Subject: Shaft bearings for our small conveyors

Hello,

We build belt conveyors and feeders for farms and grain stores. We need a pillow block ball bearing unit for the roller shafts, two per shaft, 200,000 units a year. Our target price is €4.50 each.

The shaft is 17 mm, h7, and runs in both directions. Its axis must lie 30.2 mm above the frame, within 0.2 mm. Two M10 bolts at 95 mm centres hold the unit, with ordinary 20 mm washers. The frames are welded and not machined, so hole spacing can be 2 mm out and the seats up to 3 degrees out of line in any direction.

Each bearing carries 800 N towards the frame at 1,000 rpm and should last 25,000 hours. A jammed belt can put 4 kN on it at standstill, also towards the frame. Now and then the shaft pushes lengthwise with up to 600 N, either way.

There is room for 140 mm along the frame, 40 mm along the shaft and 70 mm above the frame, under a lift-off cover. Everything fitted to the unit must stay inside that. Our kits travel by parcel, so please stay under 550 g.

The machines stand in dust, chaff and sometimes rain, from -10 to 80 °C. Users grease them with a hand gun, and the greasing point must stay clean in between. The fitter locks the shaft with a hand key. When a bearing wears out, the user should be able to renew the worn part with hand tools and keep the rest.

As bearing makers you told us that you have no forge, and that assembly is by hand on bench presses. Please work within that.

Regards,
Purchasing, conveyor division

---

**What the conveyor asks of the bearing**

Three cases size the unit:

- Running: 800 N at 1,000 rpm for 25,000 h is 1,500 million turns. The ball set needs a dynamic rating of 0.8 × 1500^(1/3) = 9.2 kN.
- Jammed: 4 kN at rest, towards the frame.
- Lengthwise: 600 N either way, through whatever grips the shaft.

The frame adds 3 degrees of misalignment. Axis height, bolt centres and shaft are fixed.

**Where the swivel goes, and how large it is**

| Choice | Taken | Alternative | Why it loses |
|---|---|---|---|
| Swivel | outer ring with a spherical outside, in a spherical seat | self-aligning bearing in a plain seat | a 17 × 40 mm one has a static rating of about 2.2 kN; 4 kN is needed |
| Sphere | 40 mm | 47 mm, the common size | leaves 30.2 − 23.5 = 6.7 mm down to the frame for iron and clearance, against 10.2; about 50 g more steel in the outer ring; dearer |
| Housing | one piece, loaded through slots | split, with a bolted cap | a milled joint and two more screws, which add cost |
| Shaft lock | two set screws in the inner ring | eccentric collar | an extra piece, and it can work loose on a reversing shaft |

**Eight balls, not seven**

Balls of 6.747 mm run on a 28.5 mm pitch circle.

- Dynamic rating: 1.3 × 59 × 8^(2/3) × 6.747^1.8 = 9.5 kN. Life is (9.5/0.8)³ = 1,675 million turns, or 27,900 h.
- Seven balls would give 8.7 kN and 21,400 h, which fails.
- Static rating: 13.1 × 8 × 6.747² = 4.8 kN.

The price of the eighth ball is paid in assembly. Bunched together, eight balls span 192 degrees between the end centres, so the outer ring must be sprung slightly oval to let the inner ring past them.

**Getting the insert in, and keeping its angle**

Two slots at the back of the housing are 19 mm high and 43.5 mm across. The 14 mm wide outer ring slides in edge first and is swung 90 degrees. Below the slots, a relief 29 mm wide lets the inner ring's long end and its screws pass. A worn insert comes out the same way, levered with a bar.

The seat is 0.01 mm smaller than the sphere, so the insert stays at the angle to which it is set. A pin in the outer ring lies in one slot and stops the ring creeping round.

A spare must grip as the first insert did, but a user can't measure the old seat, and its K7 tolerance spreads over 0.025 mm, more than twice the grip. So the seats are gauged into five classes of 0.005 mm and the spheres are ground in five to match: any pair of one class grips by 0.005 to 0.015 mm. One to five dots, punched in the front of the right foot, give the class, and spare inserts are sold by it. That costs a marking step and five kinds of spare in stock.

**Grease that finds its way at any angle**

The housing has a groove 2.8 mm wide, centred 2.6 mm in front of the balls' plane. The outer ring has a channel 1.5 mm wide at 3.7 mm. Square, they overlap by about 1 mm; tilted, the two circles still cross. A 1.2 mm hole leads from the channel to the balls.

The nipple leans 45 degrees. Upright, its closed cap would reach 30.2 + 27.5 + 2 + 10.5 = 70.2 mm and touch the cover. Leaning, it reaches about 61.5 mm, or 64 where its strap loops upward.

**Gripping the shaft from outside the housing**

The inner ring is 27.4 mm wide and reaches 15.9 mm forward, which puts the M5 screws 12.2 mm from the balls' plane. The housing faces lean in 3 degrees, so a 2.5 mm key clears the crown by 1.5 mm.

At 3 N m each screw presses with 3/(0.2 × 0.005) = 3,000 N. Two points and the far side of the bore give 9,000 N of contact force; at a friction of 0.1 that holds 900 N.

**Keeping chaff out**

A rubber lip rubs on the inner ring on each side. Outside it a steel flinger turns with the shaft, 0.3 mm clear of the outer ring. The lip leans outward, so that old grease can leave.

**Feet for a welded frame**

Only the two feet touch the frame; the web between them stands 1.5 mm clear. The slots are 12 × 17 mm, so each M10 bolt can sit 3.5 mm either way along the frame. Beyond the slots, 6 mm of foot at each end makes the length 124 mm.

**How each piece is made at 200,000 a year**

| Piece | Material | Process | What it asks of the shape |
|---|---|---|---|
| Housing | cast iron | green sand casting; milled, turned, tapped, gauged, punched with its class, painted | draft from the middle plane, rounded edges, stock under the soles |
| Outer and inner ring | bearing steel 100Cr6 | turned from tube, since there is no forge; hardened, ground | holes made while soft; the inner ring is hardened only round its raceway, so its threads stay soft |
| Cage half | steel DC01 | blanked, folded, trimmed, pierced | one thickness, flats for rivets |
| Seal carrier | steel DC01 | compound die, phosphated | flat |
| Seal | rubber NBR | moulded onto the carrier | carrier's rim left bare, to centre it |
| Flinger | steel DC01 | blanked, flanged, blackened | one thickness |
| Dust cap | LDPE | injection moulded flat | thin, even walls |

Bought: balls, 1 mm rivets, a 1.5 × 2 mm grooved pin, two M5 × 5 cup point screws and an M6 grease nipple.

**Order on the bench**

1. Push the inner ring aside, drop in the balls, spring the inner ring past them and spread them.
2. Rivet the cage halves together round the balls.
3. Add about 1 g of lithium grease and snap in both seals.
4. Press on the flingers. The tool stops on the outer ring's face, so the worker needn't judge the depth.
5. Drive in the pin and start the screws.
6. Slide an insert of the housing's class into it, long end down, and lever it square.
7. Screw in the nipple and push on the cap.

**Check against the brief**

| Target | Verdict |
|---|---|
| 200,000 a year | processes chosen for it; line capacity to be tested |
| €4.50 | not costed; the small sphere, one-piece housing, tube blanks and set screws serve it |
| 17 mm h7 shaft, both directions | met: bore 17 mm to ISO 9628, and the screws grip either way |
| Axis 30.2 ± 0.2 mm | nominal met; the seat is cut from the milled soles; spread to be tested |
| M10 at 95 mm, 2 mm out | met: 3.5 mm either way at each bolt |
| 3 degrees any way | met: 5 degrees, grease path open |
| 25,000 h | met by calculation at 800 N alone: 27,900 h; a 600 N push raises the equivalent load to 0.56 × 800 + 1.4 × 600 = 1.29 kN, good for 6,700 h, so such pushes may fill at most about 3.5% of the running time; the buyer must tell us their share, and life with them is to be tested |
| 4 kN at rest | ball set met at 4.8 kN; housing to be tested |
| 600 N lengthwise | estimated at 900 N; to be tested |
| 140 × 40 × 70 mm | met: 124 × about 32.5 (insert tilted 3 degrees) × at most about 64 mm, with the cap closed |
| 550 g | met: 475 g |
| Dust, rain, -10 to 80 °C | open: the rings' bare ends will rust in rain (see below); the rest to be tested |
| Hand gun, clean greasing point | standard nipple head under a captive cap; the gun's jaws have 1.1 mm between the head's rim and the cap's eye, to be tested |
| Hand key | met with the insert square: 1.5 mm at the crown; open at 3 degrees, where about 0.3 mm is left (see below) |
| Worn part renewed by hand | the layout allows it, and the dots on the foot tell the user which class of insert to buy; levering torque estimated at 5 to 9 N m for a grip of 0.01 mm, so 2.5 to 13.5 N m from the loosest pair to the tightest, to be tested |

Weak spots:

- The key has only about 0.3 mm beside the housing at axis height. With a tilted insert, the fitter turns the shaft to where there is room; but if the insert's top leans 3 degrees back, the gap is as small all round, and a sand casting's scatter can close it. The housing's front face must be set back before release.
- The washer land is 19.7 mm wide, so a 20 mm washer overhangs by 0.15 mm a side.
- Only 1.2 mm of seat separates the grease groove from the loading slots.
- The 40 mm insert doesn't interchange with the common 47 mm one.
- The rings' exposed ends are bare steel and will rust in rain. This is open: they need a coating, unless the buyer, who is still to be asked, can live with the rust.
- The housing is laid out for load towards the frame, not for lift.

design.py (build123d, millimetres) builds the pieces and their assembly, and ends with product, the parts list, where each made piece names the folder of its shop programs. Its other words: bodies: what moves as one, the first standing still; joins: how the copies of a body hold; joints: a tree, each at 0 in the pose drawn; holds_by: the pair that keeps a setting, or hand, or load; flexible: thin and springy; stops: copies that meet at the end of a range; couples: gears, screws, belts and cables; order: each copy with the way it comes from, and how far; show: about six seconds of the product at work; stands: false if it is held, hung or bolted down; mounted: what a wall, door or bench holds; comes_out: pulls right out; carries: the load of its use; yearly: how many are made in a year; spec: the ratings, loads, sizes and flows of such a product; turn: leaves its place by turning; fills: oil, gas, sand, potting or vacuum in a vessel, not drawn.

FILE: design.py
"""Pillow block ball bearing unit, size 203: a sealed insert that swivels in a grey iron housing."""
import math

from build123d import *


# Housing: parted at y = 0, sole at z = 0
SHAFT_H = 30.2
LENGTH, WIDTH = 124, 32
FOOT_IN, FOOT_H, FOOT_CORNER = 21.5, 11.5, 2.5  # the feet begin FOOT_IN from the middle
PAD_H, PAD_W, PAD_END, PAD_SLOPE, PAD_EDGE = 14, 22, 60, 10, 1
BOLT_X, SLOT_L, SLOT_W = 47.5, 17, 12  # ISO 3228 slots for M10 bolts
LAND_L, LAND_STEP = 27, 0.3  # a flat land for an ISO 7089 washer, sunk through the pad's draft
HOLLOW_OUT, HOLLOW_H, HOLLOW_SLOPE = 1.5, 8.5, 2  # it follows the slot, so that the washer stands on solid iron
ARCH_R, ARCH_W, ARCH_LEAN, ARCH_DRAFT, ARCH_EDGE = 27.5, 24, 3, 3, 2  # the faces lean in from ARCH_W at the sole
LEG_Z, LEG_BLEND, ROOT_BLEND = 8, 8, 3
WEB_Z, WEB_WAIST, WEB_END, WEB_BLEND = 1.5, 14, ARCH_W - 2, 1
MOUTH_D, MOUTH_FLOOR, MOUTH_BLEND = 44.5, 8.5, 2.5  # the bowl on each side of the seat
CAST_BORE, CAST_THROAT = 34, 6.3  # the bore before turning, and where it meets the bowl
DRAFT, EDGE_R, BLEND_R, STOCK = 1.5, 1.5, 0.8, 2
SPHERE_D, SEAT_GRIP = 40, 0.01  # ISO 3228 spherical seat, K7, paired by size: the insert keeps its angle and is levered with a bar
SEAT_D = SPHERE_D - SEAT_GRIP
LOAD_W, LOAD_D, LOAD_R = 19, 43.5, 2  # loading slots at the back
RELIEF_W, RELIEF_H, RELIEF_R = 29, 17, 3  # below them the seat's rim lets the inner ring's long end and its screws pass
GROOVE_OFF, GROOVE_W, GROOVE_D = 2.6, 2.8, 42  # grease groove in front of the balls' plane, covered by the outer ring at any alignment
PORT_D, PORT_PITCH, PORT_LEAN = 6, 1, 45  # M6 port for the nipple; it opens into the groove
SEAT_CLASS, DOT_D, DOT_DEEP, DOT_X, DOT_Z, DOT_GAP = 2, 1.5, 0.5, 40, 5, 4  # one to five punched dots tell the seat's size class, for spare inserts

# Insert: its pieces have their origin in the middle of the ball row, +z toward the set screws
BORE, INNER_D, INNER_W, SHORT_END = 17, 24, 27.4, 11.5  # ISO 9628 bore for an h7 shaft
LONG_END = INNER_W - SHORT_END
OUTER_W, OUTER_EDGE, RECESS_D, CHAMFER = 14, 0.8, 34.2, 0.3
OUTER_BORE, SEAL_GROOVE_D, SEAL_GROOVE_W = 32.8, 35, 1.1
FEED_D, FEED_Z = 1.2, 3.7  # grease hole
CHANNEL_D, CHANNEL_W = 38, 1.5  # leads round the sphere to that hole, and crosses the housing's groove however the ring is tilted
PIN_D, PIN_OVER, PIN_L, PIN_DEEP = 1.5, 1.58, 2, 1.2  # grooved pin that keeps the outer ring from creeping round
PIN_AT, PIN_LEAN = -12, 11.5  # it lies in the right loading slot, also while the insert is swung in
BALLS, BALL_D, PITCH_D, RACE_R, PLAY = 8, 6.747, 28.5, 3.5, 0.02  # 17/64 in balls
INNER_RACE = (PITCH_D - BALL_D - PLAY / 2) / 2 + RACE_R  # radii at which the raceways' arcs are centred
OUTER_RACE = (PITCH_D + BALL_D + PLAY / 2) / 2 - RACE_R
SCREW_D, SCREW_PITCH, SCREW_L, SCREW_KEY, SCREW_SOCKET = 5, 0.8, 5, 2.5, 2  # ISO 4029 cup point
SCREW_Z, SCREW_AT, SCREW_TOP = LONG_END - 3.7, (65, 185), BORE / 2 + SCREW_L + 0.1  # the key passes the housing's face
CAGE_T, CAGE_W, POCKET_PLAY, POCKET_BEND = 0.5, 3.5, 0.15, 0.5
RIVET_D, RIVET_HOLE = 1, 1.1
SEAL_Z, SEAL_T, LIP_GRIP, BEAD_GRIP = 4.8, 1.2, 0.2, 0.1
LIP_ROOT, LIP_T, LIP_FLAT = 0.9, 0.4, 0.7  # a stout lip, so that the mould fills
CARRIER_D, CARRIER_BORE, CARRIER_T = RECESS_D - 0.2, 28, 0.4  # it lies on the outer ring's shoulder and backs the bead
FLINGER_D, FLINGER_T, COLLAR_H, COLLAR_BEND = 33.6, 0.4, 1.8, 0.4  # the back one is alike
COLLAR_BORE = INNER_D - 0.09  # press fit: the soft collar sizes itself on the ring, so its grip doesn't hang on the die's scatter
FLINGER_Z = OUTER_W / 2 - FLINGER_T  # flush with the outer ring's face, on which the press tool stops
RIBS, RIB_AT, RIB_END, RIB_R, RIB_SLOPE = 4, 15, 16, 0.3, 13  # pressed into the flinger

# Grease nipple and dust cap: z runs from the underside of the hexagon
NIPPLE_THREAD, NIPPLE_OUT, NIPPLE_AF, NIPPLE_HEX = 5.5, 2, 7, 2  # its DIN 71412 taper thread is tight with NIPPLE_OUT to spare; drawn parallel
NECK_D, NECK_FOOT, NECK_TOP, HEAD_D, NIPPLE_H = 4.8, 3.6, 4, 6.5, 7.5  # DIN 71412 head
EYE_D, EYE_BORE, EYE_T, EYE_Z = 8, 5.7, 1.3, 2.4  # stretched over the head, it lies on the cone below the neck
STRAP_W, STRAP_T, TAB_L, TAB_W = 2.4, 0.8, 10.5, 3
CUP_X, CUP_H, CUP_RIM = 22.5, 6.8, 8.4
CUP_D, CUP_BORE, CUP_DRAFT = 8, 6.2, 0.6
CUP_RING, CUP_RING_R, CUP_RING_DOWN = 6, 0.4, 0.8  # a ring in its mouth catches under the head

SHAFT = Axis((0, 0, SHAFT_H), (0, -1, 0))
INSERT = Pos(0, 0, SHAFT_H) * Rot(90, 0, 0)
PORT = Pos(0, 0, SHAFT_H) * Rot(0, PORT_LEAN, 0) * Pos(0, 0, ARCH_R)
NIPPLE = PORT * Pos(0, 0, NIPPLE_OUT)
PIN = Rot(0, 0, PIN_AT) * Rot(0, 90 + PIN_LEAN, 0) * Pos(0, 0, SPHERE_D / 2)
FEED = Rot(0, 0, -PORT_LEAN) * Pos(0, 0, FEED_Z) * Rot(-90, 0, 0)
ON_BASE = (Align.CENTER, Align.CENTER, Align.MIN)
HANGING = (Align.CENTER, Align.CENTER, Align.MAX)


# The casting is symmetric: its front right quarter is built and mirrored twice.
def front_edges(part):
    return part.faces().sort_by(Axis.Y)[0].edges()


def top_edges(part):
    return [e for e in part.faces().sort_by(Axis.Z)[-1].edges() if e.center().Y < -1]


def front_arch():
    """The ring and the legs that it stands on."""
    with BuildPart() as arch:
        with BuildSketch(Plane.XZ) as outline:
            with Locations((0, SHAFT_H)):
                Circle(ARCH_R)
                Rectangle(2 * ARCH_R, SHAFT_H - LEG_Z, align=(Align.CENTER, Align.MAX))
            fillet(outline.vertices().filter_by_position(Axis.Y, LEG_Z - 1, LEG_Z + 1).sort_by(Axis.X)[1:3], LEG_BLEND)
        extrude(amount=ARCH_W / 2)
        draft(arch.faces().filter_by(Plane.XZ, reverse=True), Plane.XZ, ARCH_DRAFT)
        split(bisect_by=Plane.XZ.offset(ARCH_W / 2).rotated((-ARCH_LEAN, 0, 0)), keep=Keep.BOTTOM)
        fillet(front_edges(arch), ARCH_EDGE)
    return arch.part


def front_foot():
    """The right foot, with stock under its sole."""
    with BuildPart() as foot:
        with BuildSketch(Plane.XZ):
            with Locations((FOOT_IN, -STOCK)):
                Rectangle(LENGTH / 2 - FOOT_IN, FOOT_H + STOCK, align=Align.MIN)
        extrude(amount=WIDTH / 2)
        draft(foot.faces().filter_by(Plane.XZ, reverse=True), Plane.XZ, DRAFT)
        fillet(front_edges(foot).sort_by(Axis.Z)[1:3], FOOT_CORNER)
        fillet(top_edges(foot), EDGE_R)
    return foot.part


def front_pad():
    """The raised seat for the right bolt's washer."""
    with BuildPart() as pad:
        with BuildSketch(Plane.XY.offset(FOOT_H - 1)):
            with Locations((PAD_END / 2, 0)):
                SlotOverall(PAD_END, PAD_W)
        extrude(amount=PAD_H, taper=PAD_SLOPE)
        split(bisect_by=Plane.XZ)
        split(bisect_by=Plane.XY.offset(PAD_H + LAND_STEP).rotated((DRAFT, 0, 0)), keep=Keep.BOTTOM)
        fillet(top_edges(pad), PAD_EDGE)
    return pad.part


def front_web():
    """The waisted tie between the feet."""
    with BuildPart() as web:
        with BuildSketch(Plane.XY):
            with BuildLine():
                waist = ThreePointArc((-FOOT_IN - 1, -WEB_END / 2), (0, -WEB_WAIST / 2), (FOOT_IN + 1, -WEB_END / 2))
                Polyline(waist @ 1, (FOOT_IN + 1, 0), (-FOOT_IN - 1, 0), waist @ 0)
            make_face()
        extrude(amount=LEG_Z + ARCH_EDGE)
        split(bisect_by=Plane.XY.offset(WEB_Z).rotated((-DRAFT, 0, 0)))
    return web.part


def back_pocket(outline):
    """A cast pocket from the back face to the middle plane; the outline's x points up."""
    with BuildPart() as pocket:
        extrude(Plane(SHAFT.position, (0, 0, 1), (0, 1, 0)) * outline, ARCH_W / 2)
        draft(pocket.faces().filter_by(Plane.XZ, reverse=True), Plane.XZ, DRAFT)
        fillet(front_edges(pocket), LOAD_R)
    return pocket.part


def loading_slots():
    """The room through which the insert enters from the back, edge first and long end down."""
    with BuildSketch() as slots:
        Circle(LOAD_D / 2)
        Rectangle(LOAD_W, 2 * LOAD_D, mode=Mode.INTERSECT)
        fillet(slots.vertices(), LOAD_R + 0.5)
    with BuildSketch() as relief:
        RectangleRounded(RELIEF_H, RELIEF_W, RELIEF_R, align=(Align.MAX, Align.CENTER))
    return [back_pocket(slots.sketch), back_pocket(relief.sketch)]


def housing_casting():
    """The housing as its pattern shapes it, before cores and machining."""
    with BuildPart() as casting:
        add(front_arch())
        add(front_pad())
        fillet([e for e in casting.edges(Select.NEW) if e.center().X > ARCH_R - 1 and e.center().Z > FOOT_H], ROOT_BLEND)
        add(front_foot())
        fillet([e for e in casting.edges(Select.NEW) if e.center().X > FOOT_IN + 2 and e.center().Z > FOOT_H - 0.5], BLEND_R)
        add(front_web())
        fillet([e for e in casting.edges(Select.NEW) if e.center().Y < -1 and e.center().Z > WEB_Z + 1], WEB_BLEND)
        with BuildSketch(Plane.XY.offset(SHAFT_H)) as mouth:
            Polygon((0, 0), (0, -ARCH_W / 2), (MOUTH_D / 2, -ARCH_W / 2), (MOUTH_D / 2 - 1, -MOUTH_FLOOR),
                    (CAST_BORE / 2 + 0.5, -CAST_THROAT), (CAST_BORE / 2, 0), align=None)
            fillet(mouth.vertices().sort_by(Axis.X)[-2], MOUTH_BLEND)
        revolve(axis=SHAFT, mode=Mode.SUBTRACT)
        fillet(casting.edges(Select.NEW).sort_by(Axis.Y)[0], BLEND_R)
        split(bisect_by=Plane.YZ)
        mirror(about=Plane.YZ)
        mirror(about=Plane.XZ)
        with BuildSketch(Plane.XY.offset(PAD_H)):
            with GridLocations(2 * BOLT_X, 0, 2, 1):
                SlotOverall(LAND_L, PAD_W)
        extrude(amount=2 * LAND_STEP, mode=Mode.SUBTRACT)
        add(loading_slots(), mode=Mode.SUBTRACT)
    return casting.part


def foot_core():
    """The hollow under the right foot and the bolt slot that opens into it."""
    with BuildPart() as core:
        with BuildSketch(Plane.XY.offset(-STOCK)):
            with Locations((BOLT_X, 0)):
                SlotOverall(SLOT_L + 2 * HOLLOW_OUT, SLOT_W + 2 * HOLLOW_OUT)
        extrude(amount=HOLLOW_H + STOCK, taper=HOLLOW_SLOPE)
        fillet(core.edges().group_by(Axis.Z)[-1], BLEND_R)
        with BuildSketch():
            with Locations((BOLT_X, 0)):
                SlotOverall(SLOT_L, SLOT_W)
        extrude(amount=PAD_H + 1)
    return core.part


def make_housing():
    with BuildPart() as housing:
        add(housing_casting())
        add([foot_core(), foot_core().rotate(Axis.Z, 180)], mode=Mode.SUBTRACT)
        split(bisect_by=Plane.XY)  # milled soles
        with Locations(INSERT):
            Sphere(SEAT_D / 2, rotation=(0, 0, 90), mode=Mode.SUBTRACT)  # turned seat
        with Locations(INSERT * Pos(0, 0, GROOVE_OFF)):
            Cylinder(GROOVE_D / 2, GROOVE_W, mode=Mode.SUBTRACT)
        with Locations(PORT):
            Cylinder(PORT_D / 2, ARCH_R, mode=Mode.SUBTRACT)
        with Locations([Pos(DOT_X + n * DOT_GAP, -WIDTH / 2, DOT_Z) * Rot(90, 0, 0) for n in range(SEAT_CLASS)]):
            Cone(0, DOT_D, 2 * DOT_DEEP, mode=Mode.SUBTRACT)  # half of it lies outside the foot
    return housing.part


def make_outer_ring():
    """Sphere, grease channel and the pin's blind hole outside; raceway, two seal grooves and the grease hole inside."""
    with BuildPart() as ring:
        with BuildSketch(Plane.XZ) as section:
            Circle(SPHERE_D / 2)
            with Locations((OUTER_BORE / 2, 0)):
                Rectangle(SPHERE_D, OUTER_W, align=(Align.MIN, Align.CENTER), mode=Mode.INTERSECT)
            fillet(section.vertices().group_by(Axis.X)[1], OUTER_EDGE)
            with Locations((OUTER_RACE, 0)):
                Circle(RACE_R, mode=Mode.SUBTRACT)
            with Locations((CHANNEL_D / 2, FEED_Z)):
                Rectangle(SPHERE_D, CHANNEL_W, align=(Align.MIN, Align.CENTER), mode=Mode.SUBTRACT)
            with GridLocations(0, 2 * SEAL_Z + SEAL_GROOVE_W, 1, 2):
                Rectangle(SEAL_GROOVE_D, SEAL_GROOVE_W, mode=Mode.SUBTRACT)
            with Locations((0, OUTER_W / 2), (0, -OUTER_W / 2)):
                Rectangle(RECESS_D, OUTER_W - 2 * SEAL_Z, mode=Mode.SUBTRACT)
        revolve(axis=Axis.Z)
        with Locations(FEED):
            Cylinder(FEED_D / 2, SPHERE_D, align=ON_BASE, mode=Mode.SUBTRACT)
        with Locations(PIN * Pos(0, 0, -PIN_DEEP)):
            Cylinder(PIN_D / 2, PIN_L, align=ON_BASE, mode=Mode.SUBTRACT)
            Cone(0, PIN_D / 2, 0.3 * PIN_D, align=HANGING, mode=Mode.SUBTRACT)
    return ring.part


def screw_place(angle):
    return Rot(0, 0, angle) * Pos(SCREW_TOP, 0, SCREW_Z) * Rot(0, 90, 0)


def make_inner_ring():
    """Sleeve with an off-centre raceway and two tapped holes in its long end."""
    with BuildPart() as ring:
        with BuildSketch(Plane.XZ) as section:
            with Locations((BORE / 2, -SHORT_END)):
                Rectangle((INNER_D - BORE) / 2, INNER_W, align=Align.MIN)
            chamfer(section.vertices(), CHAMFER)
            with Locations((INNER_RACE, 0)):
                Circle(RACE_R, mode=Mode.SUBTRACT)
        revolve(axis=Axis.Z)
        with Locations([screw_place(angle) for angle in SCREW_AT]):
            Cylinder(SCREW_D / 2, BORE / 2, align=HANGING, mode=Mode.SUBTRACT)
    return ring.part


def cage_form(skin):
    """All that lies under the cage's ball side (skin 0) or under its back (skin CAGE_T)."""
    with BuildPart() as dome:
        with BuildSketch(Plane.XZ) as section:
            Circle(BALL_D / 2 + POCKET_PLAY + skin)
            with Locations((0, skin)):
                Rectangle(10, 5, align=(Align.CENTER, Align.MAX))
            split(bisect_by=Plane.YZ)
            fillet(section.vertices().sort_by_distance((BALL_D / 2, skin))[0], POCKET_BEND + CAGE_T - skin)
        revolve(axis=Axis.Z)
    with BuildPart() as form:
        with Locations((0, 0, skin)):
            Cylinder(PITCH_D, 6, align=HANGING)
        with PolarLocations(PITCH_D / 2, BALLS):
            add(dome)
    return form.part


def make_cage_half():
    """A ribbon with a half pocket for each ball and a rivet hole between."""
    with BuildPart() as cage:
        with BuildSketch():
            Circle((PITCH_D + CAGE_W) / 2)
            Circle((PITCH_D - CAGE_W) / 2, mode=Mode.SUBTRACT)
            with PolarLocations(PITCH_D / 2, BALLS, 180 / BALLS):
                Circle(RIVET_HOLE / 2, mode=Mode.SUBTRACT)
        extrude(amount=BALL_D)
        add(cage_form(CAGE_T), mode=Mode.INTERSECT)
        add(cage_form(0), mode=Mode.SUBTRACT)
    return cage.part


def make_seal_carrier():
    with BuildPart() as carrier:
        with BuildSketch(Plane.XY.offset(SEAL_Z)):
            Circle(CARRIER_D / 2)
            Circle(CARRIER_BORE / 2, mode=Mode.SUBTRACT)
        extrude(amount=CARRIER_T)
    return carrier.part


def make_seal():
    """Its bead snaps into the outer ring's groove and presses the carrier home; its lip leans outward, so that old grease can leave."""
    lip, bead, root = INNER_D / 2 - LIP_GRIP, SEAL_GROOVE_D / 2 + BEAD_GRIP, CARRIER_BORE / 2 - 0.8
    bond, face = SEAL_Z + CARRIER_T, SEAL_Z + SEAL_T
    with BuildPart() as seal:
        with BuildSketch(Plane.XZ):
            Polygon((root, SEAL_Z), (CARRIER_BORE / 2, SEAL_Z), (CARRIER_BORE / 2, bond), (CARRIER_D / 2, bond), (bead, face - SEAL_T / 4), (bead, face),
                    (CARRIER_BORE / 2, face), (root, SEAL_Z + LIP_ROOT), (lip + LIP_FLAT, face), (lip, face), (lip, face - LIP_T), align=None)
        revolve(axis=Axis.Z)
    return seal.part


def flinger_form(skin):
    """All that lies under the flinger's hidden side (skin 0) or under its outside (skin FLINGER_T)."""
    with BuildPart() as form:
        with Locations((0, 0, FLINGER_Z + skin)):
            Cylinder(FLINGER_D, 8, align=HANGING)
            Cylinder(COLLAR_BORE / 2 + skin, 2 * COLLAR_H, align=ON_BASE)
        fillet(form.edges().filter_by(GeomType.CIRCLE).group_by(Axis.Z)[1].sort_by(SortBy.RADIUS)[0], COLLAR_BEND + FLINGER_T - skin)
        crests = [Plane(place * Pos(0, 0, FLINGER_Z - RIB_R) * Rot(0, RIB_SLOPE - 90, 0)) for place in PolarLocations(RIB_END, RIBS, RIB_AT)]
        with BuildSketch(*crests):  # ribs of vee section that rise toward the collar
            with Locations((-math.sqrt(2), 0)):
                RectangleRounded(2 * (1 + RIB_R + skin), 2 * (1 + RIB_R + skin), RIB_R + skin, rotation=45)
        extrude(amount=6, both=True)
    return form.part


def make_flinger():
    """Turns with the shaft and throws dirt off before it reaches the seal."""
    with BuildPart() as flinger:
        with Locations((0, 0, FLINGER_Z)):
            Cylinder(FLINGER_D / 2, COLLAR_H, align=ON_BASE)
        add(flinger_form(FLINGER_T), mode=Mode.INTERSECT)
        add(flinger_form(0), mode=Mode.SUBTRACT)
    return flinger.part


def make_dust_cap():
    """Pull tab, eye, strap and cup, moulded flat; it hangs open."""
    with BuildPart() as cap:
        with BuildSketch():
            SlotCenterPoint((CUP_X / 2, 0), (CUP_X, 0), STRAP_W)
            SlotCenterPoint(((TAB_W / 2 - TAB_L) / 2, 0), (0, 0), TAB_W)
            with Locations((CUP_X, 0)):
                Circle(CUP_RIM / 2)
        extrude(amount=STRAP_T)
        Cylinder(EYE_D / 2, EYE_T, align=ON_BASE)
        Cylinder(EYE_BORE / 2, EYE_T, align=ON_BASE, mode=Mode.SUBTRACT)
        with BuildSketch(Plane.XY.offset(STRAP_T)):
            with Locations((CUP_X, 0)):
                Circle(CUP_D / 2)
                Circle(CUP_BORE / 2, mode=Mode.SUBTRACT)
        extrude(amount=CUP_H - STRAP_T, taper=CUP_DRAFT)
        chamfer(cap.edges().group_by(Axis.Z)[-1].sort_by(SortBy.RADIUS)[0], 0.25)
        with Locations((CUP_X, 0, CUP_H - CUP_RING_DOWN)):
            Torus(CUP_RING / 2 + CUP_RING_R, CUP_RING_R)
    return cap.part


def make_ball():
    with BuildPart() as ball:
        Sphere(BALL_D / 2)
    return ball.part


def make_rivet():
    head, high, grip = 0.875 * RIVET_D, 0.6 * RIVET_D, 2 * CAGE_T
    with BuildPart() as rivet:
        with BuildSketch(Plane.XZ):
            with BuildLine():
                Polyline((head, 0), (RIVET_D / 2, 0), (RIVET_D / 2, -grip), (head, -grip))
                TangentArc((0, high), (head, 0), tangent=(1, 0))
                TangentArc((0, -grip - high), (head, -grip), tangent=(1, 0))
                Line((0, high), (0, -grip - high))
            make_face()
        revolve(axis=Axis.Z)
    return rivet.part


def make_set_screw():
    with BuildPart() as screw:
        Cylinder(SCREW_D / 2, SCREW_L, align=HANGING)
        chamfer(screw.edges().group_by(Axis.Z)[0], SCREW_D / 4 - 0.2)
        chamfer(screw.edges().group_by(Axis.Z)[-1], SCREW_PITCH / 2)
        with BuildSketch():
            RegularPolygon(SCREW_KEY / 2, 6, major_radius=False)
        extrude(amount=-SCREW_SOCKET, mode=Mode.SUBTRACT)
        with Locations((0, 0, -SCREW_L)):
            Cone(SCREW_D / 4, 0, 0.7, align=ON_BASE, mode=Mode.SUBTRACT)
    return screw.part


def make_stop_pin():
    with BuildPart() as pin:
        with BuildSketch(Plane.XY.offset(-PIN_DEEP)):
            Circle(PIN_D / 2)
            with PolarLocations(PIN_OVER / 2 - 0.2, 3):  # the ridges that its grooves throw up
                Circle(0.2)
        extrude(amount=PIN_L)
    return pin.part


def make_grease_nipple():
    with BuildPart() as nipple:
        with BuildSketch():
            RegularPolygon(NIPPLE_AF / 2, 6, major_radius=False, rotation=10)
        extrude(amount=NIPPLE_HEX)
        with BuildSketch(Plane.XZ) as corners:
            Rectangle(0.6 * NIPPLE_AF, NIPPLE_HEX, align=Align.MIN)
            chamfer(corners.vertices().group_by(Axis.X)[-1], 0.6)
        revolve(axis=Axis.Z, mode=Mode.INTERSECT)
        with BuildSketch(Plane.XZ):
            Polygon((0, -NIPPLE_THREAD), (PORT_D / 2 - 0.6, -NIPPLE_THREAD), (PORT_D / 2, 0.6 - NIPPLE_THREAD), (PORT_D / 2, NIPPLE_HEX),
                    (NECK_D / 2, NECK_FOOT), (NECK_D / 2, NECK_TOP), (HEAD_D / 2, NECK_TOP + 0.8), (HEAD_D / 2, NECK_TOP + 1.8),
                    (NECK_D / 2 - 0.2, NIPPLE_H), (0, NIPPLE_H), align=None)
        revolve(axis=Axis.Z)
        with Locations((0, 0, NECK_TOP)):
            Cylinder(1.25, NECK_TOP + NIPPLE_THREAD, align=HANGING, mode=Mode.SUBTRACT)
        with Locations((0, 0, NIPPLE_H)):
            Cylinder(1, 1, mode=Mode.SUBTRACT)
        with Locations((0, 0, NIPPLE_H - 0.9)):
            Sphere(0.9)  # its check ball
    return nipple.part


if __name__ == "__main__":
    ball, rivet, cage_half, screw = make_ball(), make_rivet(), make_cage_half(), make_set_screw()
    carrier, seal, flinger = make_seal_carrier(), make_seal(), make_flinger()
    sides = [INSERT, INSERT * Rot(180, 0, 0)]
    assembly = Compound(children=[
        make_housing(),  # Housing-1
        INSERT * make_outer_ring(),  # Outer ring-1
        INSERT * PIN * make_stop_pin(),  # Stop pin-1
        INSERT * make_inner_ring(),  # Inner ring-1
        *[INSERT * place * ball for place in PolarLocations(PITCH_D / 2, BALLS)],  # Ball
        *[side * cage_half for side in sides],  # Cage half
        *[INSERT * place * Pos(0, 0, CAGE_T) * rivet for place in PolarLocations(PITCH_D / 2, BALLS, 180 / BALLS)],  # Rivet
        *[side * carrier for side in sides],  # Seal carrier
        *[side * seal for side in sides],  # Seal
        *[side * flinger for side in sides],  # Flinger
        *[INSERT * screw_place(angle) * screw for angle in SCREW_AT],  # Set screw
        NIPPLE * make_grease_nipple(),  # Grease nipple-1
        NIPPLE * Pos(0, 0, EYE_Z) * make_dust_cap(),  # Dust cap-1
    ])


def copies(name, count):
    return [f"{name}-{n + 1}" for n in range(count)]


def way(place):
    return Axis(place).direction


def tapped(d, pitch, place, depth):
    return {"male": False, "d": d, "pitch": pitch, "from": place.position, "to": place.position - way(place) * depth}


def on_pitch(angle):
    """From the shaft's axis to a ball that lies so far anticlockwise from the top."""
    return Vector(0, 0, PITCH_D / 2).rotate(Axis.Y, -angle)


def ball_name(place):
    return f"Ball-{(place + BALLS // 4) % BALLS + 1}"


def load_ball(n):
    """It drops in near the top, with the inner ring pushed down and the balls before it bunched on both sides; then it rolls to its place."""
    place, spread = FILLING[n], 360 / BALLS
    aside = {ball_name(k): on_pitch(ENTRY + k * BUNCH + math.copysign(1, k)) - on_pitch(k * spread) for k in FILLING[:n]}
    aside["Inner ring-1"] = [0, 0, 0.2 - (OUTER_BORE - INNER_D) / 2]
    return {"put": [ball_name(place)], "turn": {**ON_SHAFT, "angle": ENTRY - place * spread}, "aside": aside,
            "path": [on_pitch(ENTRY).normalized() * -1.5, [0, -INNER_W, 0]]}


ON_SHAFT = {"at": SHAFT.position, "axis": SHAFT.direction}
FRONT, BACK = {"from": [0, -1, 0], "travel": 25}, {"from": [0, 1, 0], "travel": 25}
CAGE_RATIO = (1 - BALL_D / PITCH_D) / 2  # turns for one of the shaft
BALL_RATIO = -CAGE_RATIO * (PITCH_D + BALL_D) / BALL_D
STATIC_RATING, THRUST = 4800, 900  # N: about ISO 76 for this ball set, and what the set screws hold on the shaft
FILLING = (-4, 3, -3, 2, -2, 1, -1, 0)  # the balls' places, counted from the top, as they are loaded
BUNCH = 2 * math.degrees(math.asin(BALL_D / PITCH_D))  # between balls that touch
ENTRY = BUNCH / 2
PIN_SWING = 26  # degrees from the middle of the loading slot to where the pin meets its wall
ROLLING = {"drive": "spin", "friction": True, "planet": True}
SCREWS = [INSERT * screw_place(angle) for angle in SCREW_AT]

product = {
    "name": "Pillow block ball bearing unit 203",
    "yearly": 200000,
    "pieces": {
        "Housing": {"folder": "housing", "material": "cast iron", "finish": "#2f4a38 paint",
                    "threads": [tapped(PORT_D, PORT_PITCH, PORT, ARCH_R - SEAT_D / 2)]},
        "Outer ring": {"folder": "outer_ring", "material": "bearing steel 100Cr6", "finish": "bright steel"},
        "Inner ring": {"folder": "inner_ring", "material": "bearing steel 100Cr6", "finish": "bright steel",
                       "threads": [tapped(SCREW_D, SCREW_PITCH, screw_place(angle), SCREW_TOP - BORE / 2) for angle in SCREW_AT]},
        "Cage half": {"folder": "cage_half", "material": "steel DC01", "finish": "bright steel"},
        "Seal carrier": {"folder": "seal_carrier", "material": "steel DC01", "finish": "grey steel"},
        "Seal": {"folder": "seal", "material": "rubber NBR", "finish": "black rubber"},
        "Flinger": {"folder": "flinger", "material": "steel DC01", "finish": "blackened steel"},
        "Dust cap": {"folder": "dust_cap", "material": "LDPE", "finish": "#14b84a plastic", "flexible": True},
        "Ball": {"bought": f"BALL {BALL_D}"},
        "Rivet": {"bought": f"RIVET {RIVET_D}x{2 * CAGE_T:g}"},  # drawn as set; it goes in with a plain tail, which is then headed
        "Stop pin": {"bought": f"grooved pin {PIN_D} x {PIN_L}, steel", "material": "mild steel", "finish": "bright steel", "grams": 0.04},
        "Set screw": {"bought": "cup point set screw ISO 4029 M5x5, 45H", "material": "hardened steel", "finish": "blackened steel", "grams": 0.5,
                      "threads": [{"male": True, "d": SCREW_D, "pitch": SCREW_PITCH, "from": [0, 0, 0], "to": [0, 0, -SCREW_L]}]},
        "Grease nipple": {"bought": "straight grease nipple M6, taper thread 5.5 long, 6.5 cone head", "material": "zinc steel", "finish": "zinc steel", "grams": 2.4,
                          "threads": [{"male": True, "d": PORT_D, "pitch": PORT_PITCH, "from": [0, 0, -NIPPLE_THREAD], "to": [0, 0, 0]}]},
    },
    "bodies": {
        "housing": ["Housing-1", "Grease nipple-1", "Dust cap-1"],  # the cap also turns on the neck and folds shut over the head
        "outer": ["Outer ring-1", "Stop pin-1", *copies("Seal", 2), *copies("Seal carrier", 2)],
        "inner": ["Inner ring-1", *copies("Flinger", 2)],
        "cage": [*copies("Cage half", 2), *copies("Rivet", BALLS)],
        **{name: [name] for name in copies("Ball", BALLS) + copies("Set screw", 2)},
    },
    "joins": [
        *[[f"Seal-{n}", f"Seal carrier-{n}", "overmould"] for n in (1, 2)],
        *[[f"Seal-{n}", "Outer ring-1", "snap"] for n in (1, 2)],
        *[[f"Flinger-{n}", "Inner ring-1", "press"] for n in (1, 2)],
        ["Stop pin-1", "Outer ring-1", "press"],
        ["Dust cap-1", "Grease nipple-1", "snap"],
    ],
    "joints": [
        # with no shaft the insert can be levered on to 90 degrees, where it comes out
        {"name": "align", "type": "ball", "on": "housing", "moves": "outer", **ON_SHAFT, "holds_by": ["Outer ring-1", "Housing-1"],
         "range": {"tilt": [-5, 5], "lean": [-5, 5], "turn": [-PIN_SWING - PIN_AT, PIN_SWING - PIN_AT]}},
        {"name": "spin", "type": "hinge", "on": "outer", "moves": "inner", **ON_SHAFT},
        {"name": "orbit", "type": "hinge", "on": "outer", "moves": "cage", **ON_SHAFT},
        # each screw stops where it bites the shaft, which belongs to the machine and isn't drawn
        *[{"name": f"lock {n + 1}", "type": "screw", "on": "inner", "moves": f"Set screw-{n + 1}", "at": place.position, "axis": -way(place),
           "pitch": SCREW_PITCH, "range": [-1440, 360], "comes_out": True} for n, place in enumerate(SCREWS)],
        *[{"name": f"roll {n + 1}", "type": "hinge", "on": "cage", "moves": f"Ball-{n + 1}", "at": (INSERT * place).position, "axis": SHAFT.direction}
          for n, place in enumerate(PolarLocations(PITCH_D / 2, BALLS))],
    ],
    "stops": [{"joint": "align.turn", "at": end - PIN_AT, "between": ["Stop pin-1", "Housing-1"]} for end in (-PIN_SWING, PIN_SWING)],
    "couples": [
        {"follows": "orbit", "ratio": CAGE_RATIO, "between": ["Ball-1", "Outer ring-1"], **ROLLING},
        *[{"follows": f"roll {n + 1}", "ratio": BALL_RATIO, "between": [f"Ball-{n + 1}", "Inner ring-1"], **ROLLING} for n in range(BALLS)],
    ],
    "order": [
        # the rubber isn't put on but moulded onto its carrier
        {"group": "front seal", "steps": [{"put": ["Seal carrier-1"]}, {"put": ["Seal-1"], **FRONT}]},
        {"group": "back seal", "steps": [{"put": ["Seal carrier-2"]}, {"put": ["Seal-2"], **BACK}]},
        {"group": "insert", "steps": [
            {"put": ["Outer ring-1"]},
            {"put": ["Inner ring-1"], **FRONT},
            *[load_ball(n) for n in range(BALLS)],  # they stay bunched until the last is in and the inner ring is sprung past them
            {"put": ["Cage half-1"], **FRONT},
            {"put": ["Cage half-2"], **BACK},
            {"put": copies("Rivet", BALLS), **FRONT},
            {"put": ["@front seal"], **FRONT},  # after the grease
            {"put": ["@back seal"], **BACK},
            {"put": ["Flinger-1"], **FRONT},
            {"put": ["Flinger-2"], **BACK},
            {"put": ["Stop pin-1"], "from": way(INSERT * PIN), "travel": 4},
            *[{"put": [f"Set screw-{n + 1}"], "from": way(place), "travel": 8} for n, place in enumerate(SCREWS)],
        ]},
        {"put": ["Housing-1"]},
        # edge first through the loading slots, then swung square
        {"put": ["@insert"], "turn": {"at": SHAFT.position, "axis": [1, 0, 0], "angle": 90}, "from": [0, 1, 0], "travel": 38},
        {"put": ["Grease nipple-1"], "from": way(PORT), "travel": 8},
        {"put": ["Dust cap-1"], "from": way(PORT), "travel": 8},
    ],
    "show": [
        {"move": {"lock 1": 360, "lock 2": 360}, "seconds": 1},
        {"move": {"align.tilt": 5}, "seconds": 0.7},
        {"move": {"align.tilt": -5}, "seconds": 0.9},
        {"move": {"align.tilt": 0}, "seconds": 0.6},
        {"move": {"spin": 1080}, "seconds": 3, "steady": True},
    ],
    "fills": [{"in": "Outer ring-1", "of": "lithium grease", "litres": 0.001}],  # a third of the room between the seals
    "carries": [{"on": ["Inner ring-1"], "newtons": STATIC_RATING}],
    "spec": {
        "size": [LENGTH, WIDTH, None], "grams": 475,
        # axis height and bolt centres are those of UCP 203; base and insert are of the lighter series
        "mates": [["Housing-1", "UCP 203"], ["Housing-1", "holes 95"], ["Inner ring-1", "bore 17"], ["Housing-1", "M6"]],
        "loads": [{"on": "Inner ring-1", "newtons": STATIC_RATING, "way": [0, 0, -1], "at": SHAFT.position},
                  {"on": "Inner ring-1", "newtons": THRUST, "way": [0, 1, 0], "at": SHAFT.position}],
        "flows": [{"of": "grease", "bar": 2, "in": NIPPLE.position, "out": (INSERT * Rot(0, 0, 180 / BALLS) * Pos(PITCH_D / 2, 0, 3)).position, "bore": 1}],
    },
    "stands": False,
    "mounted": ["Housing-1"],
}
